We need a row unit for twin-row planters, together with a bolt-on conversion kit and the frame of a residue manager to go ahead of it. Growers planting two close rows can't fit the trash frames they already know, because the units stand too tight and the bolts don't line up. Customers bring their own cleaning wheels, seed meter and closing wheels. Figure on 400 sets a year. It's a middle-priced product: it has to last, but nobody pays for show.

It hangs on the toolbar by four M16 bolts, 108 mm apart across and 200 mm up. The residue frame joint must keep the usual three 1/2-13 screws: two 177.8 mm apart, the third 57.8 mm lower and 50.8 mm off centre. Discs are 380 mm, gauge tyres 16 x 2.5 in. The planter's own downforce springs hook on with 12 mm pins. Keep the unit under 280 mm wide, 1100 mm long and 100 kg. It should follow the ground through 180 mm and stay level within a degree. Sowing depth must set from 25 to 75 mm in steps of 12 mm or less, by gloved hand, with no pull over 60 N. A 25 mm clod under one wheel shouldn't lift the discs more than 15 mm. The discs should still meet after losing 12 mm of radius. The residue frame needs 120 mm of height setting at its nose, without tools, either locked or floating.

Count on 900 N on each gauge wheel, 600 N on each disc and 800 N of drag at the nose; one wheel will sometimes carry both wheels' load. It lives outdoors in mud, dust and stalks. We're an ordinary farm machinery maker: saws, machine tools, presses, plate cutting, welding and paint in house, with foundries, forges, moulders, heat treaters, platers and parts dealers within reach.

# The design

## What the soil does to the unit

The soil pushes up with 2 × 900 + 2 × 600 = 3.0 kN. The whole set will weigh less than 1 kN, so the planter's downforce springs must supply the rest, and the arms need anchors for them.

The wheels stand 226 mm and the discs 141 mm behind the rear pivots. The drag can act 434 mm below the lower pivot when the nose is down. The moment is 1.8 × 226 + 1.2 × 141 + 0.8 × 434 = 923 N m. With pivots 205 mm apart, the upper arm carries about 4.5 kN and the lower 5.3 kN.

The hard case is a clod that puts 1800 N on one wheel. It sizes the depth gear.

## Three choices that set the layout

| Question | Option | At the brief's limits | Result |
|---|---|---|---|
| Following the ground | One trailing arm | With the wheels 576 mm behind its pivot it tilts 9° for 90 mm; wheel and disc axles are 85 mm apart, so depth shifts 85 × tan 9° = 13 mm | Rejected |
| | Parallelogram, 350 × 205 mm | Stays level | Chosen |
| Stopping the wheels | One fixed stop for both | A 25 mm clod lifts the discs 25 mm | Rejected |
| | Rocker between the wheel arms | Lifts them about half as much | Chosen |
| Carrying the residue frame | Lobes cast on the upright | The casting grows past 178 mm wide and serves one bolt pattern | Rejected |
| | Separate flat adapter | Three more screws, 19 mm more length with its washers; another pattern needs only another plate | Chosen |

## A joint with bolt heads in the way

The 12 mm adapter sits on three machined pads of the upright, under three M12 screws. The faceplate of the residue frame covers their heads. Sinking a 7.5 mm head fully would leave 4.5 mm of plate. Instead the heads sink 2.5 mm, and three washers at each 1/2-13 screw hold the faceplate 3 × 2.4 = 7.2 mm away. That leaves 2.2 mm over the heads.

Nose drag pulls the top M12 screw with 800 × 281 / 66 = 3.4 kN. Tightened to 85 N m, it clamps with about 35 kN. Lock nuts hold the upper two inch screws; the third goes into a tapped hole in the adapter over a lock washer.

At the top of the float the lower arm's rails dip about 11 mm below the faceplate's top edge. Both plates therefore have two V notches, 31.2 mm deep.

## Floating without slop

The arms swing 17° each way. Each eye has a flanged sintered bush, 25 mm bore, on a hardened pin screwed into the casting. The arm's pull puts 2650 / (25 × 25) = 4.2 MPa on a lower bush. A 17 mm pilot takes the pin's shear off its M16 thread. Pads on the lower arm meet the upright at both ends of travel.

## Closing the furrow and keeping it clean

The discs have 4° of toe and of camber, which makes 5.6° of lean together, and their edges touch at the lower front. Three 0.5 mm shims behind each bearing let them move in as they wear.

The wheel arms pivot parallel to the disc axles, so the tyre's lip keeps wiping the disc at every depth. Sealed double-row bearings carry discs and wheels.

## Setting depth by hand

A lever inside the hollow frame latches into ten notches, 6° apart. Its foot carries the rocker, whose ends bear on hardened pads on the wheel arms. At 66 mm depth the wheel is 228 mm from its arm's pivot and the pad 101 mm, so each pad carries 900 × 228 / 101 = 2.0 kN.

The rocker tips 12°. On a larger clod it reaches its stop, and 1800 N at one wheel twists the foot at this depth with up to 4.1 kN × 31 mm = 127 N m. The foot is therefore as thick as the eye, 24 mm, and 30 to 38 mm wide.

A sprung T-handle lifts the latch pin. The spring's rate is about 2.75 N/mm, and it is compressed 16 mm at full lift: 44 N.

## Nose height with one pin

Two swing arms and a blade form the residue frame, pivoted under the faceplate to save length. A 12 mm bent pin passes through side plate, near arm and inner plate. Through the arm it locks seven heights; under the arm it lets the frame float. The arm turns on a clamped sleeve, so a tight pivot bolt can't jam it.

## Pieces, materials and processes

At 400 sets, patterns pay for the hollow and ribbed shapes, while dedicated press tools are hard to justify.

| Pieces | Material | Process | What it asks of the shape |
|---|---|---|---|
| Bracket, parallel arms, upright, frame, wheel arms, depth lever | Ductile iron | Sand cast, machined, painted | Flat parting, 1.5° draft, walls from 7 mm, cores with prints |
| Adapter, residue frame plates | Mild steel S235 | Laser cut, drilled; swing arms bent; frame welded; powder coated | Stock plate; 20 mm inside bend radius |
| Opener discs, both guards | 450 HB wear steel | Laser cut; discs bevel ground; front guard bent | Large bend radii |
| Rims | S355, 3 mm | Spun | Profile opens one way |
| Side discs | DC01, 3 mm | Laser cut | Flat |
| Hubs, sleeves, spacers, anchor bushes, depth handle, lever pin | 11SMnPb30 | Turned | Fits cut in one chucking |
| Pivot pins, axle bolts | 42CrMo4 | Turned; pivot pins hardened and ground | Thread reliefs |
| Rocker; wear pads | 16MnCr5; C45 | Turned; laser cut; both hardened | Crowned ends on flat pads |
| Bent pin; latch spring | S235; stainless 304 | Bent; coiled | Stock bar and wire |

Tyres, bearings, bushes, shims, dust caps, clips, spring pins and screws are bought.

## Putting it together

1. Weld and coat the residue frame and its mount.
2. Fit the rocker and spring to the lever, push it up into the frame, pin it, then add the handle from above.
3. Screw on the guards and upright.
4. Fit discs, wheel arms and wheels over their shims.
5. Pin the parallel arms to upright and bracket.
6. Screw on the adapter and torque its M12 screws while they can be reached.
7. Hang the residue frame in its mount, fit the inner plate and pin, then bolt the mount to the adapter over its washers.

## Against the brief

| Target | Verdict |
|---|---|
| Toolbar, residue frame and spring interfaces | Met: 108 × 200; 177.8 / 57.8 / 50.8; 12.5 mm bores |
| 280 mm wide, 1100 mm long | Met: 254 and 976 mm |
| 100 kg | Estimated 87 kg; to be weighed |
| 180 mm float, level within 1° | Met: 2 × 350 × sin 17° = 205 mm; equal links |
| Depth 25 to 75 mm, steps up to 12 mm | Met: 17 to 93 mm, steps of 7 to 9 mm |
| Handle 60 N | Met: 44 N by calculation. Gloved grip missed: 11 mm under the T-bar is too little, so it must stand higher |
| 25 mm clod | Met at mid setting: about 13 mm lift, walk up to 29 mm; deepest notch to be tested |
| Discs meet after 12 mm of wear | Met by calculation with a seed tube guard 20 mm thick. The shims cover 1.5 / sin 5.6° = 15 mm, but a guard with only 0.5 mm of side clearance would hold the discs apart after 5 mm. Its slanting edge is therefore cut 15 mm higher: 0.5 + 15 × tan 4° = 1.55 mm a side just lets all three shims come out, which moves the discs in by 1.5 / cos 5.6° = 1.51 mm. The seed tube loses 15 mm of cover for it. Thicker plate eats into this clearance: 12 mm of wear needs all three shims out, as two cover only 10 mm, so plate over 20 + 2 × 0.04 = 20.1 mm misses and must be ground down. It is still to be checked with a guard from the thickest plate |
| Nose height 120 mm, locked or floating | Met: about 145 mm between the end locks, 138 mm between the end floating positions. The stops, 151 mm apart, leave the highest one at most 13 mm of float; the buyer must say if that will do |
| Rated loads, one-wheel load, outdoor life | Rim too weak by estimate, so it must be thicker; then all to be tested |
| Customers' own wheels and seed meter | Fit not shown: their bolt patterns must be asked of the buyer |
| Middle price | Not costed; to be done for 400 sets |

The weak spots are these:

- **Rim:** it works at an estimated 173 MPa of alternating stress round the hub screws, against a limit near 212 for polished steel. A rolled surface keeps about 0.8 of that, 170 MPa, so the rim must be thicker there. It needs a fatigue test.
- **Lever foot:** an estimated 205 MPa on a large clod at 66 mm depth, against a yield of 320. The shallowest notch puts 1800 × 202 / 81 = 4.5 kN on the pad; the stress there must be worked out.
- **Residue frame lock:** only the near arm is pinned, and the pin's play allows up to 1° each way, about 6 mm at the nose. The frame's twist under drag is still to be calculated.
- **Nose clearance:** fully raised at the top of the float, the nose clears the head bracket by only about 7 mm. That limits its swing to 25°. Casting and weld tolerances must be added up against it.

design.py (build123d, millimetres) builds the pieces and their assembly, and ends with product, the parts list, where each made piece names the folder of its shop programs. Its other words: bodies: what moves as one, the first standing still; joins: how the copies of a body hold; joints: a tree, each at 0 in the pose drawn; after: joints that move first; stops: copies that meet at the end of a range; loops: pins that close a linkage; springs: their two ends; order: each copy with the way it comes from, and how far; show: about six seconds of the product at work; stands: false if it is held, hung or bolted down; mounted: what a wall, door or bench holds; comes_out: pulls right out; bends: pressed aside as the other moves; part_of: the larger machine; digs: goes into the ground; yearly: how many are made in a year; spec: the ratings, loads, sizes and flows of such a product; unit: two parts of one bought reducer or screw; tolerances: datums, sizes and fits that matter, by piece. Part 1 of 3:

FILE: design.py
"""Twin row planter unit, conversion kit and residue manager frame. x runs rearward; the near side is -y."""
import math

from build123d import *


DRAFT, RIB_T, COVE, SMALL_COVE, TIGHT_COVE = 1.5, 10, 4, 2.5, 2
SIDES = (-1, 1)  # near, far
UP = (Align.CENTER, Align.CENTER, Align.MIN)
DOWN = (Align.CENTER, Align.CENTER, Align.MAX)

# Parallel linkage
LINK, LINK_RISE, LINK_Z = 350, 205, 529
FLOAT = 17  # degrees up and down
BARREL_R, BARREL_Y, TUBE_Y = 26, 32.5, 51
END_PLAY, CAP_GAP, CHAMFER = 0.5, 1, 0.5
BUSH_BORE, BUSH_D, BUSH_FLANGE, BUSH_LIP, UPPER_BUSH, LOWER_BUSH = 25, 32, 39, 3.5, 20, 25  # ISO 2795 flanged bush, housing H7, shaft f7
UPPER_EYE_R, UPPER_EYE, LOWER_EYE_R, LOWER_EYE = 24, UPPER_BUSH - BUSH_LIP, 29, LOWER_BUSH - BUSH_LIP
UPPER_RAIL, LOWER_RAIL = (40.5, 52.5), (42, 57.5)  # inner and outer face
UPPER_RUNGS, LOWER_RUNGS = (153, 230), (149, 215)
UPPER_ANCHORS, LOWER_ANCHORS = (98, 275), (98, 252)  # for the planter's downforce springs
ANCHOR_D, ANCHOR_BORE, ANCHOR_L, ANCHOR_FLANGE, ANCHOR_LIP, ANCHOR_PAD = 18, 12.5, 14, 27, 1.5, 2
ANCHOR_FIT = ANCHOR_D + 0.05  # pressed in
WEB_X, WEB_H, TIE_X, TIE_H = (259, 274), 25, (40, 54), 15
STOP_PADS, STOP_Y = ((-28, -17), (24, 36)), 27
SHELF_X, SHELF_Y, SHELF_Z, SHELF_T = (65, 280), 91, 23, 8
SHELF_HOLES, SHELF_HOLE_D = [(248, 76), (228, 63)], 7
PIN_D, PIN_THREAD, PIN_THREAD_L, PIN_TAP = BUSH_BORE - 0.04, 16, 22, 31  # tightened to 160 N m
PILOT_HOLE, PILOT_L = 17, 6  # the pilot of a pin or axle bolt takes its shear
PILOT_D, PILOT_ROOM = PILOT_HOLE - 0.05, PILOT_L + 1
CAP_T, UPPER_CAP_D, LOWER_CAP_D = 3, 46, 56
SOCKET_AF, SOCKET_DEPTH, SOCKET_DRILL, SOCKET_FLOOR = 12, 8, 12.2, 11

# Head bracket, from its lower pivot
HEAD_X, HEAD_Y, HEAD_TOP, HEAD_WALL = -57, 71, 279, 12
TAB_T, TAB_TOP, TAB_Y, GUSSET_Y, GUSSET_T = 14, 361, 59, 45, 8
WINDOW_Y, WEB_Y, HEAD_RIBS = 24, 31, (64, 160)
TOOLBAR_D, TOOLBAR_HOLES = 17.5, [(s * 54, z) for s in SIDES for z in (42, 242)]  # for M16 toolbar U-bolts, ISO 273 medium
TAB_D, TAB_HOLES = 13.5, [(-46, 343), (46, 343), (0, 305), (0, 259)]
WEB_HOLE_D, WEB_HOLES = 11, [(-11, z) for z in (76, 105, 134)]

# Upright and main frame, from the lower rear pivot
FRONT_X, JOINT_X, FLANGE_T, FRAME_FLANGE_T = -66, -14, 15, 18
FLANGE_Y, FLANGE_TOP, FLANGE_BOTTOM = 68, -34, -165
COLUMN_X, COLUMN_Y, COLUMN_BACK, COLUMN_HOLE, COLUMN_HOLE_D = FRONT_X + 1.5, 24, 7, (-24, 75), 16
COLUMN_WINDOW_W, COLUMN_WINDOWS = 27, [(86, 54), (142, 38)]  # middle, height
FLANGE_BOLTS = [(s * y, z) for s in SIDES for y, z in ((44, -52), (53, -106))]
UPRIGHT_PIVOTS = [(0, BARREL_Y), (LINK_RISE, TUBE_Y)]  # height, half length
SPOT_D, SPOT_DEPTH, CLEAR_12, PAD_R = 26, 2, 13.5, 13
FRAME_TOP, FRAME_Y, FRAME_REAR_Y, CAVITY_Y, SHANK_Y, DECK_T = -20, 31, 36, 24, 8, 14
FRAME_END, FRAME_SLOPE, FLOOR_Z = 552, 55, -125
TUBE_HOLE, TUBE_HOLE_D = (96, -55), 7
FRAME_RIBS = [(-79, 60), (FLANGE_TOP - 7, 112)]  # height, reach
BOLT_LUG_X, BOLT_LUG_Y, BOLT_LUG_W, WALL_RIB_X = 14, 58, 26, 198
OPENINGS, KEYHOLE_X, KEYHOLE_D, KEYHOLE_L, KEYHOLE_W = (56, 251, 295, 331), 358, 22, 36, 13
ARM_PIVOT, ARM_SEAT_Y, ARM_SEAT_R = (454, -167), 34, 21
LEVER_PIVOT, LEVER_EAR, ARCH_Z = (391, -133), 18, -113
ARC_R = FRAME_TOP - LEVER_PIVOT[1]
NOTCHES, NOTCH_FIRST, NOTCH_PITCH, NOTCH_W, NOTCH_DEPTH, NOTCH_LEAD, NOTCH_Y, SLOT_W = 10, 3, 6, 7, 9, 3, 24, 20
TOE_HEEL, TOE_ROOT, TOE_COVE = 520, 23, 8  # the toe that stops the wheel arms is gusseted, and blends into their boss
FOOT_X, FOOT_Z, FOOT_SCREWS = (92, 172), -385, (108, 130)  # of the shank between the discs

# Discs and gauge wheels
LEAN = 4  # toe and camber
SLOPE = math.tan(math.radians(LEAN))
TILT = math.atan(math.sqrt(2) * SLOPE)
DISC_AT, DISC_R, DISC_T, DISC_PINCH = (141, -339), 190, 3, 0.02
DISC_Y = DISC_R * math.sin(TILT) - DISC_PINCH  # the edges press on each other at the lower front
SHIMS, DISC_SHIM_T, SHIM_T = 3, 0.5, 1  # a pack behind each bearing takes up the wear of edges and lips
BEVEL_W, EDGE_LAND, DISC_BORE = 12, 0.4, 40
BEARING_BORE, BEARING_D, BEARING_W = 17, 40, 17.5  # 3203 double-row bearing
BEARING_SEAT = BEARING_D - 0.02  # 40 N7
NOSE_R, NOSE_TAPER, AXLE_HEAD_D, AXLE_HEAD_T, AXLE_AF = 12.5, 10, 25, 8, 22
DISC_HUB_R, DISC_HUB_T, DISC_BARREL_R, DISC_HUB_L, DISC_SEAT, DISC_HUB_BORE = 44, 5, 26, 38, 14, 35
GROOVE_D, GROOVE_W = 42.5, 1.85  # DIN 472 40 x 1.75
CAP_WALL, CAP_DOME, CAP_SKIRT, CAP_BEAD = 1.2, 4, 9, 0.5  # the dust cap snaps over the hub's barrel
CAP_LAND, CAP_GROOVE_W, CAP_GROOVE_R = 5, 2.5, DISC_BARREL_R - CAP_BEAD - 0.1
RIVETS, RIVET_R, RIVET_HOLE = 6, 35, 6.1
WHEEL_AT, WHEEL_R, WHEEL_W = (226, -258), 203, 60
LIP_GAP = 2.5  # the tyre's lip bridges this gap and wipes the disc
WHEEL_Y = DISC_Y + SLOPE * (sum(WHEEL_AT) - sum(DISC_AT)) + (DISC_T + LIP_GAP) / math.cos(TILT)
SIDE_DISC_R, SIDE_DISC_T, CENTRE_R, RIM_T, RIM_R, RIM_BORE, BEAD_T = 167, 3, 70, 3, 178, 36, 12
RIM_BEND, RIM_EDGE, BEAD_SQUEEZE, TYRE_WALL = 6, 9.5, 2, 6
RIM_SCREWS, RIM_SCREW_R, HUB_SCREWS, HUB_SCREW_R, CLEAR_6 = 8, 137, 3, 35, 6.6
SIGHT_HOLE, SIGHT_HOLE_D = (0, 82), 8
HUB_R, HUB_FLANGE_T, HUB_CONE, HUB_BOSS_R, HUB_L, HUB_BORE, HUB_POCKET = 43, 3, 12, 23.5, 20.5, 32, 14
HUB_SEAT = BEARING_W + 0.2
ARM_BOSS_R, ARM_BOSS_L, ARM_HALF, ARM_END_R = 23, 57, 20, 25
ARM_BUSH_D, ARM_BUSH_L, NIPPLE_Z, NIPPLE_PAD = 28, 20, 26, 25  # ISO 3547 wrapped bush, housing H7
ARM_PIN_HEAD_D, ARM_PIN_HEAD_T, ARM_RECESS_D = 32, 6, 33
WEAR_PAD_X, WEAR_PAD_W, WEAR_PAD_T, WEAR_PAD_SCREWS, WEAR_PAD_TAP = (-25, 40), 22, 8, [(16, 0), (31, 0)], 14
SINK_D, SINK_H = 13.44, 3.72  # ISO 10642 M6
TOE_DRAFT = CAVITY_Y * math.tan(math.radians(DRAFT))
ARM_RISE, ARM_DROP = 6.8, 18  # degrees: up to the rocker in the deepest notch, and down to the frame's toe

# Depth lever, in the fourth notch from the deepest; the notches give 17 to 93 mm
LEVER_T, LEVER_W, LEVER_TIP, LEVER_HUB_R, LEVER_HUB_L, LEVER_FOOT, FOOT_ANGLE = 16, 24, 120, 16, 44, 42, 245
LEVER_HOLE, LEVER_PIN_L, KEEPER_D, KEEPER_L, KEEPER_ANGLE = 16, 70, 4, 30, 330
LEVER_PIN_D = LEVER_HOLE - 0.15
LEVER_SWING, DEEPER, OVERRUN = (NOTCHES - 1) * NOTCH_PITCH, 3 * NOTCH_PITCH, 1
LEVER_LEAN = NOTCH_FIRST + LEVER_SWING - DEEPER
ROCKER_R, ROCKER_NECK_R, ROCKER_Y, ROCKER_CROWN, ROCKER_HALF, ROCKER_HOLE, WALK = 12, 9.5, 31, 40, 42, 8.2, 12
EYE_R, EYE_W, EYE_BORE, ROCKER_PIN_D, ROCKER_PIN_ANGLE = 20, 24, 24.5, 8, 213
LATCH_D, LATCH_L, FORK_W, STEM_D, NECK_D, KNOB_D, KNOB_H, KNOB_LIFT, GRIP_D, GRIP_L = 5, 40, 5.4, 8, 10, 16, 14, 10, 8, 50
STEM_FIT, NECK_FIT, NECK_END = STEM_D - 0.2, NECK_D - 0.2, 99
LATCH_R = ARC_R - NOTCH_DEPTH + LATCH_D / 2
SPRING_WIRE, SPRING_D, SPRING_L, SPRING_FREE, SPRING_TOP, SEAT_T = 1.2, 11, 24, 30, 85, 1.6
E_CLIP_D, E_CLIP_T, E_GROOVE_W = 6, 0.7, 0.75  # DIN 6799 6

# Guards ahead of the discs and between them
GUARD_T, GUARD_W, GUARD_TOP, GUARD_TAB, GUARD_BEND, GUARD_BEND_R = 10, 30, -128, 55, 40, 30
GUARD_FLAT, GUARD_R, GUARD_ARC, GUARD_SCREWS, GUARD_TAP, CLEAR_8 = 11, 198, 50, (-140, -162), 18, 9
TUBE_GUARD_T, TUBE_GUARD_BAR, TUBE_GUARD_LEG, TUBE_GUARD_GAP = 20, 13, (146, 182), SHIMS * DISC_SHIM_T + 0.05  # room for the discs to move in

# Conversion kit and faceplate, from the middle of their top edge
PLATE_TOP, PLATE_Y, V_Y, V_DEPTH = -55, 127, 55, 31.2
ADAPTER_T, ADAPTER_H, FACEPLATE_T, FACEPLATE_H = 12, 113, 12, 127
UNIT_BOLTS = [(0, -32), (-56, -98), (56, -98)]  # M12 pattern of the row unit
UPPER_BOLTS, LOWER_BOLT = [(s * 88.9, -14.5) for s in SIDES], (50.8, -72.3)
SPARE_HOLES = [(s * 44, -93) for s in SIDES]
INCH_D, INCH_PITCH, INCH_AF = 12.7, 1.954, 19.05  # 1/2-13 UNC
WASHER_T, STACK, LOCK_WASHER_T, UNIT_TAP = 2.4, 3, 3.2, 39
HEAD_SPOT_D, HEAD_SPOT = 25, 2.5  # sinks the M12 heads below the washer stacks
ADAPTER_X = FRONT_X - ADAPTER_T
FACEPLATE_X = ADAPTER_X - STACK * WASHER_T - FACEPLATE_T

# Residue manager, from its pivot
MOUNT_X = -26
SWING_AT = (FACEPLATE_X - MOUNT_X, PLATE_TOP - 197)
SIDE_Y, SIDE_T, SWING_T, SWING_PLAY, INNER_T, LUG_Y, LUG_T, BLADE_T = 70, 12, 12, 1, 6, 10.5, 6, 10
SPACER_D, SPACER_L = 20, SWING_T + 2 * SWING_PLAY
SPACERS = [(-43, 79), (-103, -45)]
PIVOT_HOLE, SLEEVE_HOLE, SLEEVE_D, SLEEVE_L = 16.5, 22, 21.7, SPACER_L  # its bolt is tightened to 110 N m
SETTING_D = 13  # for the bent pin and the M12 spacer bolts, ISO 273 fine
SETTINGS = {93.5: (155, 165, 174.5, 190, 203), 75.5: (160, 172, 192, 206), 62.5: (212,), 57: (169, 196), 51: (222,)}
# Through an arm hole the pin locks the frame; in the lower holes it lies under the arm, and the frame floats above it.
ARM_SETTINGS = [(93.5, 174.5), (93.5, 160), (75.5, 167), (57, 172)]  # radius and angle
SWING_UP, SWING_DOWN = 10, 15  # fully raised, the hook clears the head bracket through the whole float
BEND_AT, BEND_LEAN, BEND_W, BEND_ANGLE, BEND_R = (-173, -9), 33, 81, 25.5, 20
SCARF = 3  # ground off the flap's corner, so that it lies flat on the blade
SWING_Y = SIDE_Y - SWING_PLAY - SWING_T
FLAP_L = (SWING_Y - BEND_R * (1 - math.cos(math.radians(BEND_ANGLE))) - BLADE_T / 2 + SCARF) / math.sin(math.radians(BEND_ANGLE))
FLAP_HOLES, FLAP_HOLE_D = [(53, 33), (83, 26)], 13
LUG_HOLE, BLADE_HOLE, EYE_HOLE_D = (-42, 60), (-307, -19), 10
BENT_PIN_D, BENT_PIN_Y, BENT_PIN_L, BENT_PIN_R, BENT_PIN_LEG, CLIP_Y, CLIP_HOLE = 12, 37, 56, 18, 24, 45, 3


def around(radius, angle, centre=(0, 0)):
    return centre[0] + radius * math.cos(math.radians(angle)), centre[1] + radius * math.sin(math.radians(angle))


ROCKER_AT = around(LEVER_FOOT, FOOT_ANGLE - LEVER_LEAN, LEVER_PIVOT)
FRAME_HOLES = [(TUBE_HOLE, TUBE_HOLE_D), (LEVER_PIVOT, LEVER_HOLE)]
EYE_GAP = END_PLAY + BUSH_LIP  # the bushes' flanges take the side thrust
UPPER_EYES = [(0, BARREL_Y + EYE_GAP), (LINK, TUBE_Y + EYE_GAP)]  # x, inner face
LOWER_EYES = [(0, BARREL_Y + EYE_GAP), (LINK, BARREL_Y + EYE_GAP)]
PADS = [(y, PLATE_TOP + z) for y, z in UNIT_BOLTS]
SETTING_HOLES = [around(r, a) for r, angles in SETTINGS.items() for a in angles]
BENT_PIN_AT = around(*ARM_SETTINGS[0])


def across(side, y, at=(0, 0)):
    """A plane y from the middle, facing outward on that side."""
    return Plane((at[0], side * y, at[1]), x_dir=(1, 0, 0), z_dir=(0, side, 0))


def leaning(side, y, at):
    """The plane of a disc or wheel: the pair closes toward the lower front."""
    return Plane((at[0], side * y, at[1]), x_dir=(1, side * SLOPE, 0), z_dir=(-SLOPE, side, -SLOPE))


def arm_plane(side):
    """A wheel arm's seat, with x toward the wheel. It is parallel to the disc, so the tyre keeps to the disc at every depth."""
    seat = leaning(side, ARM_SEAT_Y, ARM_PIVOT)
    return Plane(seat.origin, x_dir=leaning(side, WHEEL_Y, WHEEL_AT).origin.project_to_plane(seat) - seat.origin, z_dir=seat.z_dir)


def forward(x, at=(0, 0)):
    """A plane at x, facing the nose."""
    return Plane((x, *at), x_dir=(0, -1, 0), z_dir=(-1, 0, 0))


def both_ways(half):
    """An outline mirrored about its first axis' zero."""
    return half + [(-p[0], *p[1:]) for p in reversed(half) if p[0]]


class Outline(BaseSketchObject):
    """A polygon of corners (x, y) or, where rounded, (x, y, radius)."""

    def __init__(self, corners, mode=Mode.ADD):
        face = Face(Wire.make_polygon([c[:2] for c in corners]))
        for x, y, radius in (c for c in corners if len(c) > 2):
            face = face.fillet_2d(radius, [face.vertices().sort_by_distance((x, y))[0]])
        super().__init__(face, mode=mode)


def slab(corners, half, edge=0, plane=Plane.XZ):
    """A cast shape: drafted both ways from its parting plane, with rounded rims."""
    with BuildPart() as shape:
        with BuildSketch(plane):
            Outline(corners)
        extrude(amount=half, taper=DRAFT)
        if edge:
            fillet(shape.faces().sort_by(Axis(plane.origin, plane.z_dir))[-1].edges(), edge)
        mirror(about=plane)
    return shape.part


def barrel(at, radius, half):
    """A cast boss across the middle, drafted toward both ends."""
    with BuildPart() as shape:
        with BuildSketch(Plane.XZ), Locations(at):
            Circle(radius)
        extrude(amount=half, taper=DRAFT)
        mirror(about=Plane.XZ)
    return shape.part


def nose(plane, length, radius=NOSE_R):
    """The cone that carries a bearing or a wheel arm; its end face lies in the plane."""
    with BuildPart() as shape, Locations(plane):
        Cone(radius + length * math.tan(math.radians(NOSE_TAPER)), radius, length, align=DOWN)
    return shape.part


def rib(z, plan):
    """A level rib of a casting that is parted in the middle; plan is its half on the far side."""
    with BuildPart() as shape:
        add(slab([(-100, z - RIB_T / 2), (150, z - RIB_T / 2), (150, z + RIB_T / 2), (-100, z + RIB_T / 2)], HEAD_Y))
        with BuildSketch(Plane.XY.offset(z)):
            Outline(plan + [(x, -y) for x, y in reversed(plan)])
        extrude(amount=RIB_T, both=True, mode=Mode.INTERSECT)
    return shape.part


def tapped(d, pitch, depth):
    """A blind tapped hole down from z = 0, with its drilled run-out and point."""
    core, floor = round(d - pitch, 1) / 2, -depth - 2 * pitch
    with BuildPart() as hole:
        with BuildSketch(Plane.XZ):
            Outline([(0, 0), (d / 2, 0), (d / 2, -depth), (core, -depth), (core, floor), (0, floor - core * math.tan(math.radians(20)))])
        revolve()
    return hole.part


def axle_seat():
    """The tapped hole of an axle bolt or arm pin, counterbored for its pilot."""
    with BuildPart() as hole:
        add(tapped(PIN_THREAD, 2, PIN_TAP))
        Cylinder(PILOT_HOLE / 2, PILOT_ROOM, align=DOWN)
    return hole.part


def pin_seats(at, half):
    """The two tapped and counterbored holes of a pivot, on one drilled bore."""
    with BuildPart() as holes:
        with Locations(across(1, 0, at)):
            Cylinder(PIN_THREAD / 2 - 1, 2 * half)
        with Locations(*[across(s, half, at) for s in SIDES]):
            Cylinder(PIN_THREAD / 2, PIN_TAP, align=DOWN)
            Cylinder(PILOT_HOLE / 2, PILOT_ROOM, align=DOWN)
    return holes.part


# ---------------------------------------------------------------- castings

def bracket_blank():
    face, back = HEAD_X - 5, HEAD_X + HEAD_WALL
    with BuildPart() as blank:
        add(slab([(face, HEAD_TOP), (face, 30), (-52, -10, 40), (-28, -29, 3), (-21, -24, 3), (back, -2, 30), (back, HEAD_TOP - HEAD_WALL, 5),
                  (0, HEAD_TOP - HEAD_WALL), (0, HEAD_TOP)], HEAD_Y + 1))
        add(slab([(-TAB_T, HEAD_TOP - 5), (0, HEAD_TOP - 5), (0, TAB_TOP + 5), (-TAB_T, TAB_TOP + 5)], HEAD_Y + 1))
        fillet(blank.edges(Select.NEW), COVE)
        with BuildSketch(Plane.YZ):
            Outline(both_ways([(0, -32), (46, -30), (HEAD_Y, 10, 40), (HEAD_Y, HEAD_TOP + 2), (TAB_Y, TAB_TOP - 2, 16), (0, TAB_TOP)]))
        extrude(amount=80, both=True, mode=Mode.INTERSECT)
        add(slab([(back - 5, HEAD_TOP - 5), (back - 5, 10), (-45, -8), (-26, -25), (0, 0), (0, HEAD_TOP - 5)], WEB_Y))
        fillet(blank.edges(Select.NEW), COVE)
        add(slab([(HEAD_X + 3, HEAD_TOP - 3), (-TAB_T + 3, HEAD_TOP - 3), (-TAB_T + 3, HEAD_TOP + 47)], GUSSET_Y + GUSSET_T / 2, 1.5))
        for z in (0, LINK_RISE):
            add(barrel((0, z), BARREL_R, BARREL_Y))
        for z in HEAD_RIBS:
            add(rib(z, [(back - 5, HEAD_Y - 2), (-8, WEB_Y - 2)]))
            fillet(blank.edges(Select.NEW), COVE)
        split(bisect_by=Plane.YZ.offset(HEAD_X))
    return blank.part


def bracket_cores():
    """The lower window and the gap below it; the two pockets and the room between the gussets. Each runs out in prints."""
    front, print_x, back = HEAD_X - 40, HEAD_X - 8, 45
    with BuildPart() as lower:
        add(slab([(front, 166), (back, 166), (back, 31), (print_x, 31), (print_x, 14), (-42, 14, 6), (-BARREL_R - 2, -12, 20), (-12, -45), (front, -45)], WINDOW_Y, 3))
    with BuildPart() as upper:
        add(slab([(front, 178), (-28, 178, 6), (-28, 227, 6), (print_x, 227), (print_x, 237), (-TAB_T, 237, 6), (-TAB_T, HEAD_TOP + 10), (front, HEAD_TOP + 10)], WINDOW_Y, 3))
        add(slab([(front, HEAD_TOP), (-TAB_T, HEAD_TOP), (-TAB_T, HEAD_TOP + 55), (front, HEAD_TOP + 55)], GUSSET_Y - GUSSET_T / 2, 2.5))
    return [lower.part, upper.part]


def make_head_bracket():
    with BuildPart() as bracket:
        add(bracket_blank())
        add(bracket_cores(), mode=Mode.SUBTRACT)
        for d, holes in ((TOOLBAR_D, TOOLBAR_HOLES), (TAB_D, TAB_HOLES)):
            with BuildSketch(Plane.YZ.offset(HEAD_X)), Locations(*holes):
                Circle(d / 2)
            extrude(amount=-HEAD_X + 2 if d == TAB_D else HEAD_WALL + 2, mode=Mode.SUBTRACT)
        with BuildSketch(Plane.XZ), Locations(*WEB_HOLES):
            Circle(WEB_HOLE_D / 2)
        extrude(amount=WEB_Y, both=True, mode=Mode.SUBTRACT)
        for z in (0, LINK_RISE):
            add(pin_seats((0, z), BARREL_Y), mode=Mode.SUBTRACT)
    return bracket.part

def ladder(profile, plan, rail, eyes, eye_r, eye_l, rungs, anchors):
    """Two rails with eyes and anchor pads, joined by flared rungs; parted at the height of the pivots."""
    with BuildPart() as arm:
        with BuildSketch(Plane.XZ):
            Outline(profile)
        extrude(amount=-90)
        add(slab(plan, 55, plane=Plane.XY), mode=Mode.INTERSECT)
        fillet(arm.edges().filter_by(lambda e: abs(e.center().Z) > 12 and abs(e.tangent_at(0.5).Y) < 0.9 and e.length > 1
                                     and 1 < e.center().X < LINK - 1), 2.5)
        for x, y in eyes:
            with Locations(across(1, y, (x, 0))):
                Cylinder(eye_r, eye_l, align=UP)
        for x in anchors:
            with Locations(across(1, rail[1] - 3, (x, 0))):
                Cone(ANCHOR_FLANGE / 2 + 3.5, ANCHOR_FLANGE / 2 + 1, ANCHOR_PAD + 3, align=UP)
        mirror(about=Plane.XZ)
        for x in rungs:
            with BuildSketch(Plane.XY.shift_origin((x, 0, 0))):
                Outline([(0, -rail[0] - 2), (19.5, -rail[0] - 2), (19.5, -rail[0] + 1), (12.5, -rail[0] + 8, 14), (11, 0, 200),
                         (12.5, rail[0] - 8, 14), (19.5, rail[0] - 1), (19.5, rail[0] + 2), (0, rail[0] + 2)])
            revolve(axis=Axis((x, 0, 0), (0, 1, 0)))
    return arm.part


def arm_bores(eyes, anchors):
    with BuildPart() as bores:
        with BuildSketch(Plane.XZ):
            with Locations(*[(x, 0) for x, _ in eyes]):
                Circle(BUSH_D / 2)
            with Locations(*[(x, 0) for x in anchors]):
                Circle(ANCHOR_D / 2)
        extrude(amount=SHELF_Y, both=True)
    return bores.part


def upper_arm_blank():
    inner, outer = UPPER_RAIL
    crank = TUBE_Y - BARREL_Y
    top = [(0, 21), (245, 21, 40), (275, 33, 28), (300, 21, 20), (LINK, 21)]
    plan = [(-5, inner), (293, inner, 25), (318, inner + crank - 2, 12), (LINK + 5, inner + crank - 2),
            (LINK + 5, outer + crank - 1), (313, outer + crank - 1, 22), (291, outer, 8), (-5, outer)]
    x0, x1 = SHELF_X
    with BuildPart() as blank:
        add(ladder(top + [(p[0], -p[1], *p[2:]) for p in reversed(top)], plan, UPPER_RAIL, UPPER_EYES, UPPER_EYE_R, UPPER_EYE, UPPER_RUNGS, UPPER_ANCHORS))
        with BuildPart() as shelf:  # on the far rail only, with a lip and a ramp
            with BuildSketch(Plane.YZ.offset(x0 - 5)):
                Outline([(inner + 0.6, 15), (outer - 0.6, 15), (outer - 0.6, SHELF_Z, 4), (SHELF_Y, SHELF_Z), (SHELF_Y - 0.5, SHELF_Z + 13, 2),
                         (SHELF_Y - 7, SHELF_Z + 13, 2), (SHELF_Y - 8, SHELF_Z + SHELF_T, 2), (inner + 1.1, SHELF_Z + SHELF_T, 3)])
            extrude(amount=x1 - x0 + 10)
            with BuildSketch(Plane.XZ.offset(-inner - 3)):
                Outline([(x1 - 34, SHELF_Z + 4), (x1 + 5, SHELF_Z + 4), (x1 + 5, SHELF_Z + 19)])
            extrude(amount=inner + 6 - SHELF_Y)
            add(slab([(x0, 0), (x1, 0), (x1, 120), (x0, 120)], 50, plane=Plane.XY), mode=Mode.INTERSECT)
    return blank.part


def make_upper_arm():
    with BuildPart() as arm:
        add(upper_arm_blank())
        add(arm_bores(UPPER_EYES, UPPER_ANCHORS), mode=Mode.SUBTRACT)
        with Locations(*[(x, y, SHELF_Z - 1) for x, y in SHELF_HOLES]):
            Cylinder(SHELF_HOLE_D / 2, 20, align=UP, mode=Mode.SUBTRACT)
    return arm.part


def lower_arm_blank():
    inner, outer = LOWER_RAIL
    profile = [(0, 24), (233, 38, 30), (272, 53, 5), (283, 26, 6), (297, 25, 6), (303, 39, 5), (LINK, 25),
               (LINK, -26), (323, -22, 30), (298, -13, 14), (272, -35, 20), (54, -35, 60), (0, -25)]
    plan = [(-5, inner), (LINK + 5, inner), (LINK + 5, outer), (-5, outer)]
    # Two pads of the cross web lie flat on the upright's front, one at each end of the float.
    pads = [[(LINK + (COLUMN_X - abs(z) * math.sin(math.radians(FLOAT))) / math.cos(math.radians(FLOAT)), z) for z in pad] for pad in STOP_PADS]
    with BuildPart() as blank:
        add(ladder(profile, plan, LOWER_RAIL, LOWER_EYES, LOWER_EYE_R, LOWER_EYE, LOWER_RUNGS, LOWER_ANCHORS))
        for x0, x1, half, edge in ((*TIE_X, TIE_H, 3), (*WEB_X, WEB_H, 0)):
            add(slab([(x0, -inner - 5), (x1, -inner - 5), (x1, inner + 5), (x0, inner + 5)], half, edge, Plane.XY))
            fillet(blank.edges(Select.NEW), SMALL_COVE)
        with BuildPart():
            add(slab([(WEB_X[0] + 1, -STOP_Y), (LINK, -STOP_Y), (LINK, STOP_Y), (WEB_X[0] + 1, STOP_Y)], 40, plane=Plane.XY))
            with BuildSketch(Plane.XZ):
                Outline([(WEB_X[0], STOP_PADS[0][0]), *pads[0], (WEB_X[1] + 4, 0), *pads[1], (WEB_X[0], STOP_PADS[1][1])])
            extrude(amount=inner, both=True, mode=Mode.INTERSECT)
    return blank.part


def make_lower_arm():
    with BuildPart() as arm:
        add(lower_arm_blank())
        add(arm_bores(LOWER_EYES, LOWER_ANCHORS), mode=Mode.SUBTRACT)
    return arm.part


def upright_blank():
    flange = JOINT_X - FLANGE_T
    with BuildPart() as blank:
        add(slab(both_ways([(COLUMN_Y, -104, 10), (COLUMN_Y, LINK_RISE)]), 80, plane=Plane.YZ))
        with BuildSketch(Plane.XZ):
            Outline([(COLUMN_X, -110), (JOINT_X - 2, -110), (JOINT_X - 2, -18), (COLUMN_BACK, 0), (COLUMN_BACK, LINK_RISE), (-24, LINK_RISE), (COLUMN_X, 128, 15)])
        extrude(amount=40, both=True, mode=Mode.INTERSECT)
        add(slab(both_ways([(30, 10), (30, LINK_RISE - 10)]), COLUMN_BACK + 1, 3, Plane.YZ))
        fillet(blank.edges(Select.NEW), SMALL_COVE)
        for z, half in UPRIGHT_PIVOTS:
            with Locations(across(1, 0, (0, z))):
                Cylinder(BARREL_R, 2 * half)
        fillet(blank.edges(Select.NEW), TIGHT_COVE)
        with BuildPart():  # ears behind the top tube
            for s in SIDES:
                add(slab([(s * 33, LINK_RISE - 34), (s * 44, LINK_RISE - 34), (s * 44, LINK_RISE + 34), (s * 33, LINK_RISE + 34)], 30, plane=Plane.YZ))
            with BuildSketch(Plane.XZ):
                Outline([(-9, LINK_RISE - 22), (0, LINK_RISE - 31), (27, LINK_RISE - 29, 11), (27, LINK_RISE + 29, 11), (0, LINK_RISE + 31), (-9, LINK_RISE + 22)])
            extrude(amount=50, both=True, mode=Mode.INTERSECT)
        with BuildSketch(forward(JOINT_X)):  # flange, with an arch for the guard
            Outline(both_ways([(FLANGE_Y - 4, FLANGE_TOP, 18), (FLANGE_Y + 3, FLANGE_BOTTOM - 4, 16), (34, FLANGE_BOTTOM - 4, 6), (20, -120, 10)]))
        extrude(amount=FLANGE_T, taper=DRAFT)
        with BuildSketch(forward(flange + 1)):  # legs to the lower pads
            for y, z in PADS[1:]:
                SlotCenterPoint(((y + math.copysign(14, y)) / 2, (z - 94) / 2), (y, z), 19)
        extrude(amount=flange - FRONT_X - 7, taper=DRAFT)
        fillet(blank.edges(Select.NEW).filter_by(lambda e: abs(e.center().X - flange) < 0.1), TIGHT_COVE)
        with BuildSketch(forward(flange + 1)), Locations(*PADS):
            Circle(PAD_R)
        extrude(amount=flange + 1 - FRONT_X, taper=DRAFT)
        with BuildPart():  # rib between the flange bolts
            add(slab(both_ways([(62, -83), (62, -74)]), 50, plane=Plane.YZ.offset(flange + 1)))
            with BuildSketch():
                Outline([(flange + 1, -60), (flange + 1, 60), (flange - 4, 59), (FRONT_X + 8, 20), (FRONT_X + 8, -20), (flange - 4, -59)])
            extrude(amount=-100, mode=Mode.INTERSECT)
        fillet(blank.edges(Select.NEW), TIGHT_COVE)
    return blank.part


def upright_core():
    """The channel, open at the back, and its two windows."""
    with BuildPart() as core:
        add(slab(both_ways([(COLUMN_Y - 7, 30, 8), (COLUMN_Y - 7, 177, 8)]), -COLUMN_X - 8, 3, Plane.YZ))
        with BuildSketch(forward(FRONT_X + 12)):
            for z, height in COLUMN_WINDOWS:
                with Locations((0, z)):
                    RectangleRounded(COLUMN_WINDOW_W, height, 8)
        extrude(amount=30, taper=DRAFT)
    return core.part


def make_upright():
    with BuildPart() as upright:
        add(upright_blank())
        add(upright_core(), mode=Mode.SUBTRACT)
        for z, half in UPRIGHT_PIVOTS:
            add(pin_seats((0, z), half), mode=Mode.SUBTRACT)
        with Locations(across(1, 0, COLUMN_HOLE)):
            Cylinder(COLUMN_HOLE_D / 2, 3 * COLUMN_Y, mode=Mode.SUBTRACT)
        with Locations(*[forward(FRONT_X, p) for p in PADS]):
            add(tapped(12, 1.75, UNIT_TAP), mode=Mode.SUBTRACT)
        with Locations(*[forward(JOINT_X - FLANGE_T, p) for p in FLANGE_BOLTS]):
            CounterBoreHole(CLEAR_12 / 2, SPOT_D / 2, SPOT_DEPTH, FLANGE_T)
    return upright.part


def arc_corner(radius):
    """The corner that a fillet of this radius turns into the frame's rear arc."""
    return LEVER_PIVOT[0] + radius * math.tan(math.radians(FRAME_SLOPE / 2)), LEVER_PIVOT[1] + radius, radius


def on_slope(radius, x):
    corner = arc_corner(radius)
    return x, corner[1] - (x - corner[0]) * math.tan(math.radians(FRAME_SLOPE))


def on_lever(lean, off, radius):
    return around(off, -lean, around(radius, 90 - lean, LEVER_PIVOT))


def on_toe(along):
    """A point of the frame's toe, on which a hanging wheel arm's lower edge rests."""
    point = arm_plane(1).from_local_coords((*around(ARM_HALF - TOE_DRAFT, -ARM_DROP - 90, around(along, -ARM_DROP)), 0))
    return point.X, point.Z


def spindle_face(side):
    """Where a disc's shims bear on the shank."""
    return leaning(side, DISC_Y, DISC_AT).offset(DISC_T + DISC_SEAT - SHIMS * DISC_SHIM_T)


def tyre_room(side):
    """The frame's lower front corner stays inside this plane, clear of the raised tyre."""
    return leaning(side, DISC_Y, DISC_AT).offset(1)


def frame_blank():
    face, back, lug_z = JOINT_X - 12, JOINT_X + FRAME_FLANGE_T, FLANGE_BOLTS[0][1]
    ear_x, ear_z = LEVER_PIVOT[0] - LEVER_EAR, LEVER_PIVOT[1] - LEVER_EAR
    underside = [(on_toe(62)[0], -238, 6), (*on_toe(62), 5), (*on_toe(TOE_ROOT), TOE_COVE), around(ARM_BOSS_R, 210, ARM_PIVOT), (ARM_PIVOT[0] - 10, ear_z + 4),
                 (ear_x, ear_z - 1, LEVER_EAR), (ear_x, ARCH_Z, 12), (330, ARCH_Z, 30), (300, FLOOR_Z, 40)]  # arched over the wheel arms and the rocker
    with BuildPart() as blank:
        add(slab([(face, FLANGE_TOP - 1), (33, FLANGE_TOP - 1, 10), (48, FRAME_TOP, 10), arc_corner(ARC_R), (*on_slope(ARC_R, FRAME_END), 10), (FRAME_END, -208, 6),
                  (TOE_HEEL, -208, 10), (440, -238, 12), *underside, (face, FLOOR_Z)], FRAME_REAR_Y, 3))
        for s in SIDES:  # the front is narrower; a recess clears the wheel arm
            with BuildSketch(Plane.XY):
                Outline([(face - 5, s * FRAME_Y), (347, s * FRAME_Y), (365, s * (FRAME_REAR_Y + 0.5)), (face - 5, s * (FRAME_REAR_Y + 0.5))])
            extrude(amount=250, dir=(0, 0, -1), mode=Mode.SUBTRACT)
            split(bisect_by=tyre_room(s), keep=Keep.BOTTOM)
            with Locations(across(s, FRAME_REAR_Y + 1, ARM_PIVOT)):
                Cone(36, 44, 6, align=DOWN, mode=Mode.SUBTRACT)
        add(slab([(face + 4, FLOOR_Z + 6), (face + 4, -190), (70, -250, 60), (FOOT_X[0], FOOT_Z - 5), (FOOT_X[1], FOOT_Z - 5), (FOOT_X[1], FLOOR_Z + 6)], SHANK_Y))
        fillet(blank.edges(Select.NEW).filter_by(lambda e: e.length > 100), COVE)
        add(barrel(ARM_PIVOT, ARM_BOSS_R + 2, FRAME_Y))
        add([nose(arm_plane(s), 8, ARM_SEAT_R) for s in SIDES])
        with BuildPart():  # flange
            add(slab([(face, 0), (back, 0), (back, -180), (face, -180)], FLANGE_Y + 5))
            with BuildSketch(Plane.YZ):
                Outline(both_ways([(0, FLANGE_TOP + 1), (FLANGE_Y - 4, FLANGE_TOP - 1, 18), (FLANGE_Y + 3, FLANGE_BOTTOM + 2, 14), (0, FLANGE_BOTTOM)]))
            extrude(amount=30, both=True, mode=Mode.INTERSECT)
        fillet(blank.edges(Select.NEW).filter_by(lambda e: e.center().X > 0 and e.center().Z < -50), COVE)
        with BuildPart():  # lugs behind the upper bolts
            add(slab([(x, lug_z + s * BOLT_LUG_W / 2) for x, s in ((-5, -1), (BOLT_LUG_X, -1), (BOLT_LUG_X, 1), (-5, 1))], FLANGE_Y))
            with BuildSketch(Plane.YZ), Locations((0, lug_z)):
                SlotOverall(2 * BOLT_LUG_Y, BOLT_LUG_W + 1)
            extrude(amount=30, mode=Mode.INTERSECT)
        for z, reach in FRAME_RIBS:
            add(rib(z, [(0, 52), (22, 50), (reach, FRAME_Y - 1)]))
        add(slab([(face, FLOOR_Z + 6), (face, -189), (10, -189, 8), (30, FLOOR_Z + 6)], GUARD_W / 2))  # guard pad
        for s in SIDES:
            add(nose(spindle_face(s), 31))
            fillet(blank.edges(Select.NEW), SMALL_COVE)
        split(bisect_by=Plane.YZ.offset(JOINT_X))
        split(bisect_by=Plane.XY.offset(FOOT_Z))
    return blank.part


def frame_core():
    """The hollow, the top openings and the notched slot; it runs out in prints above and below."""
    above, deck, inside, floor = FRAME_TOP + 30, FRAME_TOP - DECK_T, ARC_R - DECK_T, FLOOR_Z + DECK_T
    a, b, c, d = OPENINGS
    first, last, half, w = NOTCH_FIRST - OVERRUN, NOTCH_FIRST + LEVER_SWING + OVERRUN, LEVER_W / 2, NOTCH_W / 2
    with BuildPart() as core:
        add(slab([(16, floor, 12), (16, FLANGE_TOP - 13, 8), (a, FLANGE_TOP - 13, 5), (a, above), (b, above), (b, deck, 4), (c, deck, 4), (c, above),
                  (d, above), (d, deck, 4), arc_corner(inside), (*on_slope(inside, FRAME_END - 9), 6), (FRAME_END - 9, -268), (180, -268), (180, floor, 6)], CAVITY_Y, 3))
        for s in SIDES:
            split(bisect_by=tyre_room(s).offset(CAVITY_Y - FRAME_Y), keep=Keep.BOTTOM)
        with BuildSketch(Plane.XY.offset(FRAME_TOP)), Locations(*[(WALL_RIB_X, s * (CAVITY_Y + 2)) for s in SIDES]):
            Circle(6)
        extrude(amount=FLOOR_Z - FRAME_TOP + 2, mode=Mode.SUBTRACT)
        with Locations(across(1, 0, ARM_PIVOT)):
            Cylinder(18, 3 * CAVITY_Y, mode=Mode.SUBTRACT)
        add(slab([(c - 1, above), (c + 2, FRAME_TOP - 8, 4), (d - 2, FRAME_TOP - 8, 4), (d + 1, above)], FRAME_Y + 6))
        with BuildSketch(Plane.XY.offset(deck - 3)), Locations((KEYHOLE_X, 0)):
            SlotOverall(KEYHOLE_L, KEYHOLE_W)
            Circle(KEYHOLE_D / 2)
        extrude(amount=DECK_T + 8, taper=-DRAFT)
        # The slot's ends stop the lever; the teeth are pointed, so the latch always finds a notch.
        add(slab([on_lever(first, -half, 85), on_lever(first, -half, 135), on_lever((first + last) / 2, 0, 160), on_lever(last, half, 135), on_lever(last, half, 85)], SLOT_W / 2))
        with BuildSketch(Plane.XZ), Locations(LEVER_PIVOT), PolarLocations(ARC_R, NOTCHES, 90 - NOTCH_FIRST - LEVER_SWING, LEVER_SWING, endpoint=True):
            flank = [(-NOTCH_DEPTH, w, w - 0.5), (-NOTCH_LEAD, w), (1, w + NOTCH_LEAD + 1), (12, w + NOTCH_LEAD + 1)]
            Outline(flank + [(p[0], -p[1], *p[2:]) for p in reversed(flank)])
        extrude(amount=NOTCH_Y, both=True)
    return core.part


def make_main_frame():
    with BuildPart() as frame:
        add(frame_blank())
        add(frame_core(), mode=Mode.SUBTRACT)
        for centre, d in FRAME_HOLES:
            with Locations(across(1, 0, centre)):
                Cylinder(d / 2, 2 * FRAME_REAR_Y, mode=Mode.SUBTRACT)
        with Locations(*[forward(JOINT_X, p) for p in FLANGE_BOLTS]):
            Cylinder(6, BOLT_LUG_X - JOINT_X, align=DOWN, mode=Mode.SUBTRACT)
        with Locations(*[forward(JOINT_X, (0, z)) for z in GUARD_SCREWS], *[Plane((x, 0, FOOT_Z), z_dir=(0, 0, -1)) for x in FOOT_SCREWS]):
            add(tapped(8, 1.25, GUARD_TAP), mode=Mode.SUBTRACT)
        with Locations(*[seat(s) for seat in (spindle_face, arm_plane) for s in SIDES]):
            add(axle_seat(), mode=Mode.SUBTRACT)
    return frame.part


# A wheel arm is built on its seat. Its y points up on the far side and down on the near side.
ARM_L, _, WHEEL_Z = arm_plane(1).to_local_coords(leaning(1, WHEEL_Y, WHEEL_AT).origin)
AXLE_FACE = Plane.XY.shift_origin((ARM_L, 0, 0)).offset(WHEEL_Z + WHEEL_W - SHIMS * SHIM_T)
ARM_TOP = SHIM_T + ARM_BOSS_L


def pad_plane(side):
    """The top of a wheel arm's ear, with x along the arm. It carries the wear pad, level under the rocker."""
    level = Plane(arm_plane(side).location.inverse() * Pos(ROCKER_AT[0], side * ROCKER_Y, ROCKER_AT[1] - ROCKER_R - WEAR_PAD_T))
    return Plane(level.origin, x_dir=level.z_dir.cross(Vector(0, 0, side)), z_dir=level.z_dir)


def nipple_seat(side):
    return across(-side, NIPPLE_PAD, (0, NIPPLE_Z))


def wheel_arm_blank(side, pad_stock=0):
    end = round(ARM_L) + 36
    with BuildPart() as blank:
        add(slab([(0, 2), (27, 2, 8), (39, -7, 8), (126, -7, 25), (163, 25.5, 25), (end, 25.5), (end, 47), (152, 47, 30), (112, 16.5, 30), (38, 16.5, 6),
                  (20, 42), (0, 42)], 55))  # cranked round the tyre and over the disc
        with BuildSketch():
            Outline([(p[0], side * p[1], *p[2:]) for p in [(0, -ARM_HALF), (ARM_L, -ARM_HALF), (ARM_L, ARM_HALF), (142, ARM_HALF, 10), (128, 54), (71, 30), (67, ARM_HALF, 5), (0, ARM_HALF)]])
            with Locations((ARM_L, 0)):
                Circle(ARM_END_R)
        extrude(amount=50, both=True, mode=Mode.INTERSECT)
        fillet(blank.edges().filter_by(lambda e: abs(e.center().Y + side * ARM_HALF) < 0.01 and 1 < e.center().X < ARM_L - 19), SMALL_COVE)
        with Locations(pad_plane(side).offset(pad_stock)):
            with Locations((sum(WEAR_PAD_X) / 2, 0)):
                Box(74, 80, 20, align=UP, mode=Mode.SUBTRACT)
        add(nose(AXLE_FACE.rotated((0, 0, 90)), 37))
        fillet(blank.edges(Select.NEW), SMALL_COVE)
        with Locations((0, 0, SHIM_T)):
            Cylinder(ARM_BOSS_R, ARM_BOSS_L, align=UP)
        add(nose(nipple_seat(side), 6, 6))
    return blank.part


def make_wheel_arm(side):
    with BuildPart() as arm:
        add(wheel_arm_blank(side))
        with Locations((0, 0, ARM_TOP)):
            CounterBoreHole(ARM_BUSH_D / 2, ARM_RECESS_D / 2, ARM_PIN_HEAD_T + END_PLAY)
        with Locations(AXLE_FACE):
            add(axle_seat(), mode=Mode.SUBTRACT)
        with Locations(pad_plane(side)), Locations(*WEAR_PAD_SCREWS):
            add(tapped(6, 1, WEAR_PAD_TAP), mode=Mode.SUBTRACT)
        with Locations(nipple_seat(side)):
            Cylinder(3, NIPPLE_PAD, align=DOWN, mode=Mode.SUBTRACT)
    return arm.part


def make_near_wheel_arm():
    return make_wheel_arm(-1)


def make_far_wheel_arm():
    return make_wheel_arm(1)


def cross_pin(centre, angle):
    """The plane of a pin through the lever; z runs along the pin."""
    x, z = around(1, angle)
    return Plane((centre[0], 0, centre[1]), x_dir=(0, 1, 0), z_dir=(x, 0, z))


EYE_AT = around(LEVER_FOOT, FOOT_ANGLE)

ROCKER_PLANE, KEEPER_PLANE = cross_pin(EYE_AT, ROCKER_PIN_ANGLE), cross_pin((0, 0), KEEPER_ANGLE)
KNOB_BASE = LEVER_TIP + 1
CLIP_SEAT = SPRING_TOP - SPRING_L - SEAT_T - E_CLIP_T
STEM_END = CLIP_SEAT - 3
FORK_END, NECK_FLOOR = LATCH_R - 1, NECK_END - 2


def lever_blank():
    """The handle runs along z. Its window holds the spring, whose seat meets the window's step when the knob is lifted."""
    step = SPRING_TOP - SPRING_L + KNOB_LIFT
    at_hub, at_eye = [[around(r - 1, FOOT_ANGLE + s * 90, centre) for s in SIDES] for r, centre in ((LEVER_HUB_R, (0, 0)), (EYE_R, EYE_AT))]
    with BuildPart() as lever:
        add(slab(both_ways([(LEVER_W / 2, LEVER_TIP, 3), (LEVER_W / 2, 94, 10), (18, 80, 20), (18, 46, 40), (14, 0)]), LEVER_T / 2, 1.5))
        add(slab([*at_hub, *reversed(at_eye)], EYE_W / 2, 1.5))  # the foot is as thick as the eye: a wheel that walks to its stop twists it
        for s in SIDES:
            with BuildSketch(Plane.XZ):
                Outline(both_ways([(6.5, SPRING_TOP), (6.5, step), (9.5, step), (9.5, STEM_END - 4, 3)]))
            extrude(amount=s * LEVER_T, taper=-DRAFT, mode=Mode.SUBTRACT)
        add([barrel((0, 0), LEVER_HUB_R, LEVER_HUB_L / 2), barrel(EYE_AT, EYE_R, EYE_W / 2)])
    return lever.part


def make_depth_lever():
    with BuildPart() as lever:
        add(lever_blank())
        with BuildSketch(Plane.XZ):
            Circle(LEVER_HOLE / 2)
            with Locations(EYE_AT):
                Circle(EYE_BORE / 2)
            SlotCenterPoint((0, LEVER_TIP), (0, FORK_END), FORK_W)  # the fork keys the latch pin and takes its load
        extrude(amount=LEVER_HUB_L, both=True, mode=Mode.SUBTRACT)
        add(turned([(0, LEVER_TIP), (NECK_D / 2, LEVER_TIP), (NECK_D / 2, NECK_FLOOR), (STEM_D / 2, NECK_FLOOR - 0.6), (STEM_D / 2, SPRING_TOP - 2), (0, SPRING_TOP - 2)]), mode=Mode.SUBTRACT)
        for plane, d in ((ROCKER_PLANE, ROCKER_PIN_D), (KEEPER_PLANE, KEEPER_D)):
            with Locations(plane):
                Cylinder(d / 2, 2 * LEVER_FOOT, mode=Mode.SUBTRACT)
    return lever.part


# ---------------------------------------------------------------- turned pieces

def turned(corners):
    with BuildPart() as piece:
        with BuildSketch(Plane.XZ):
            Outline(corners)
        revolve()
    return piece.part


# head diameter and thickness, shank diameter and length
UPPER_PIN = (UPPER_CAP_D, CAP_T, PIN_D, END_PLAY + UPPER_BUSH + CAP_GAP)
LOWER_PIN = (LOWER_CAP_D, CAP_T, PIN_D, END_PLAY + LOWER_BUSH + CAP_GAP)
ARM_PIN = (ARM_PIN_HEAD_D, ARM_PIN_HEAD_T, PIN_D, ARM_TOP - ARM_PIN_HEAD_T)
AXLE_BOLT = (AXLE_HEAD_D, AXLE_HEAD_T, PILOT_D, BEARING_W)
RELIEF_D, RELIEF_W, THREAD_CHAMFER = 13, 4, 1.5


def pin_blank(head_d, head_t, d, length):
    """A shoulder pin with a pilot and an M16 end; its head bears at z = 0."""
    r, pilot, thread, c = d / 2, PILOT_D / 2, PIN_THREAD / 2, CHAMFER
    neck = -length - PILOT_L
    tip = neck - PIN_THREAD_L
    shoulder = [(pilot, -length), (r - c, -length), (r, -length + c)] if r > pilot else []
    return turned([(0, tip), (thread - THREAD_CHAMFER, tip), (thread, tip + THREAD_CHAMFER), (thread, neck - RELIEF_W), (RELIEF_D / 2, neck - RELIEF_W), (RELIEF_D / 2, neck),
                   (thread, neck), (pilot, neck + pilot - thread), *shoulder, (r, 0), (head_d / 2, 0), (head_d / 2, head_t - c), (head_d / 2 - c, head_t), (0, head_t)])


def make_pin(head_d, head_t, d, length):
    r, floor = SOCKET_DRILL / 2, head_t - SOCKET_FLOOR
    with BuildPart() as pin:
        add(pin_blank(head_d, head_t, d, length))
        add(turned([(0, head_t), (r, head_t), (r, floor), (0, floor - r * math.tan(math.radians(20)))]), mode=Mode.SUBTRACT)
        with BuildSketch(Plane.XY.offset(head_t)):
            RegularPolygon(SOCKET_AF / 2, 6, major_radius=False)
        extrude(amount=-SOCKET_DEPTH, mode=Mode.SUBTRACT)
    return pin.part


def make_upper_pivot_pin():
    return make_pin(*UPPER_PIN)


def make_lower_pivot_pin():
    return make_pin(*LOWER_PIN)


def make_wheel_arm_pin():
    return make_pin(*ARM_PIN)


def make_axle_bolt():
    with BuildPart() as bolt:
        add(pin_blank(*AXLE_BOLT))
        with BuildSketch():
            RegularPolygon(AXLE_AF / 2, 6, major_radius=False)
        extrude(amount=60, both=True, mode=Mode.INTERSECT)
    return bolt.part


def make_anchor_bush():
    r, bore = ANCHOR_FIT / 2, ANCHOR_BORE / 2
    return turned([(bore, -ANCHOR_L), (r - CHAMFER, -ANCHOR_L), (r, -ANCHOR_L + 2 * CHAMFER), (r, 0), (ANCHOR_FLANGE / 2, 0), (ANCHOR_FLANGE / 2, ANCHOR_LIP), (bore, ANCHOR_LIP)])


def ring(outside, bore, length):
    with BuildPart() as piece:
        Cylinder(outside / 2, length, align=UP)
        Hole(bore / 2)
    return piece.part


def make_spacer():
    return ring(SPACER_D, SETTING_D, SPACER_L)


def make_pivot_sleeve():
    return ring(SLEEVE_D, PIVOT_HOLE, SLEEVE_L)


def make_disc_hub():
    seat, groove, r, land = BEARING_SEAT / 2, DISC_SEAT + BEARING_W, DISC_BARREL_R, DISC_HUB_L - CAP_LAND
    with BuildPart() as hub:
        add(turned([(DISC_HUB_BORE / 2, 0), (DISC_HUB_R, 0), (DISC_HUB_R, DISC_HUB_T), (r, DISC_HUB_T, 2),
                    (r, land - CAP_GROOVE_W), (CAP_GROOVE_R, land - CAP_GROOVE_W), (CAP_GROOVE_R, land), (r, land), (r, DISC_HUB_L - 3 * CHAMFER), (r - 2 * CHAMFER, DISC_HUB_L),
                    (seat + CHAMFER, DISC_HUB_L), (seat, DISC_HUB_L - CHAMFER), (seat, groove + GROOVE_W), (GROOVE_D / 2, groove + GROOVE_W), (GROOVE_D / 2, groove),
                    (seat, groove), (seat, DISC_SEAT), (DISC_HUB_BORE / 2, DISC_SEAT)]))
        with PolarLocations(RIVET_R, RIVETS):
            Hole(RIVET_HOLE / 2)
    return hub.part


def make_wheel_hub():
    seat = BEARING_SEAT / 2
    with BuildPart() as hub:
        add(turned([(seat + CHAMFER, 0), (HUB_R, 0), (HUB_R, HUB_FLANGE_T), (HUB_BOSS_R, HUB_CONE), (HUB_BOSS_R, HUB_L, 2), (HUB_BORE / 2, HUB_L),
                    (HUB_BORE / 2, HUB_SEAT), (seat, HUB_SEAT), (seat, CHAMFER)]))
        with BuildSketch(Plane.XY.offset(HUB_FLANGE_T)), PolarLocations(HUB_SCREW_R + HUB_POCKET / 2, HUB_SCREWS):
            SlotOverall(2 * HUB_POCKET, HUB_POCKET)
        extrude(amount=HUB_L, mode=Mode.SUBTRACT)
        with PolarLocations(HUB_SCREW_R, HUB_SCREWS):
            Hole(CLEAR_6 / 2)
    return hub.part


BALL_END = math.sqrt(ROCKER_R ** 2 - ROCKER_NECK_R ** 2)
CROWN_START = ROCKER_Y - math.sqrt(ROCKER_CROWN ** 2 - (ROCKER_CROWN - ROCKER_R + ROCKER_NECK_R) ** 2)
CROWN_END_R = ROCKER_R - ROCKER_CROWN + math.sqrt(ROCKER_CROWN ** 2 - (ROCKER_HALF - ROCKER_Y) ** 2)


def make_rocker():
    """Its crowned ends bear on the two wheel arms, so one wheel rises as the other sinks; its necks stop on the lever's eye."""
    with BuildPart() as rocker:
        with BuildSketch(Plane.XZ):
            with BuildLine():
                RadiusArc((ROCKER_NECK_R, -BALL_END), (ROCKER_NECK_R, BALL_END), -ROCKER_R)
                for s in SIDES:
                    Line((ROCKER_NECK_R, s * BALL_END), (ROCKER_NECK_R, s * CROWN_START))
                    RadiusArc((ROCKER_NECK_R, s * CROWN_START), (CROWN_END_R, s * ROCKER_HALF), -s * ROCKER_CROWN)
                Polyline((CROWN_END_R, ROCKER_HALF), (0, ROCKER_HALF), (0, -ROCKER_HALF), (CROWN_END_R, -ROCKER_HALF))
            make_face()
        revolve()
        with Locations(Plane.YZ):
            Hole(ROCKER_HOLE / 2)
    return rocker.part


def make_lever_pin():
    r, half = LEVER_PIN_D / 2, LEVER_PIN_L / 2
    with BuildPart() as pin:
        add(turned([(0, -half), (r - 1, -half), (r, 1 - half), (r, half - 1), (r - 1, half), (0, half)]))
        with Locations(Plane.YZ):
            Hole(KEEPER_D / 2)
    return pin.part


GRIP_R = KNOB_BASE + KNOB_H / 2


def make_depth_knob():  # its head stands above the notched arc
    stem, neck, top = STEM_FIT / 2, NECK_FIT / 2, KNOB_BASE + KNOB_H
    with BuildPart() as knob:
        add(turned([(0, STEM_END), (stem - CHAMFER, STEM_END), (stem, STEM_END + CHAMFER), (stem, CLIP_SEAT), (E_CLIP_D / 2, CLIP_SEAT), (E_CLIP_D / 2, CLIP_SEAT + E_GROOVE_W),
                    (stem, CLIP_SEAT + E_GROOVE_W), (stem, NECK_END), (neck, NECK_END), (neck, KNOB_BASE), (KNOB_D / 2, KNOB_BASE), (KNOB_D / 2, top, 2), (0, top)]))
        for radius, d in ((LATCH_R, LATCH_D), (GRIP_R, GRIP_D)):
            with Locations(across(1, 0, (0, radius))):
                Hole(d / 2)
    return knob.part


def make_latch_spring():
    return ring(SPRING_D, SPRING_D - 2 * SPRING_WIRE, SPRING_L)


# ---------------------------------------------------------------- discs and wheels, about their axles

def make_opener_disc():
    with BuildPart() as disc:
        add(turned([(DISC_BORE / 2, 0), (DISC_R, 0), (DISC_R, EDGE_LAND), (DISC_R - BEVEL_W, DISC_T), (DISC_BORE / 2, DISC_T)]))
        with PolarLocations(RIVET_R, RIVETS):
            Hole(RIVET_HOLE / 2)
    return disc.part


RIM_FACE = WHEEL_W - SIDE_DISC_T
BEAD_SEAT = RIM_FACE - BEAD_T
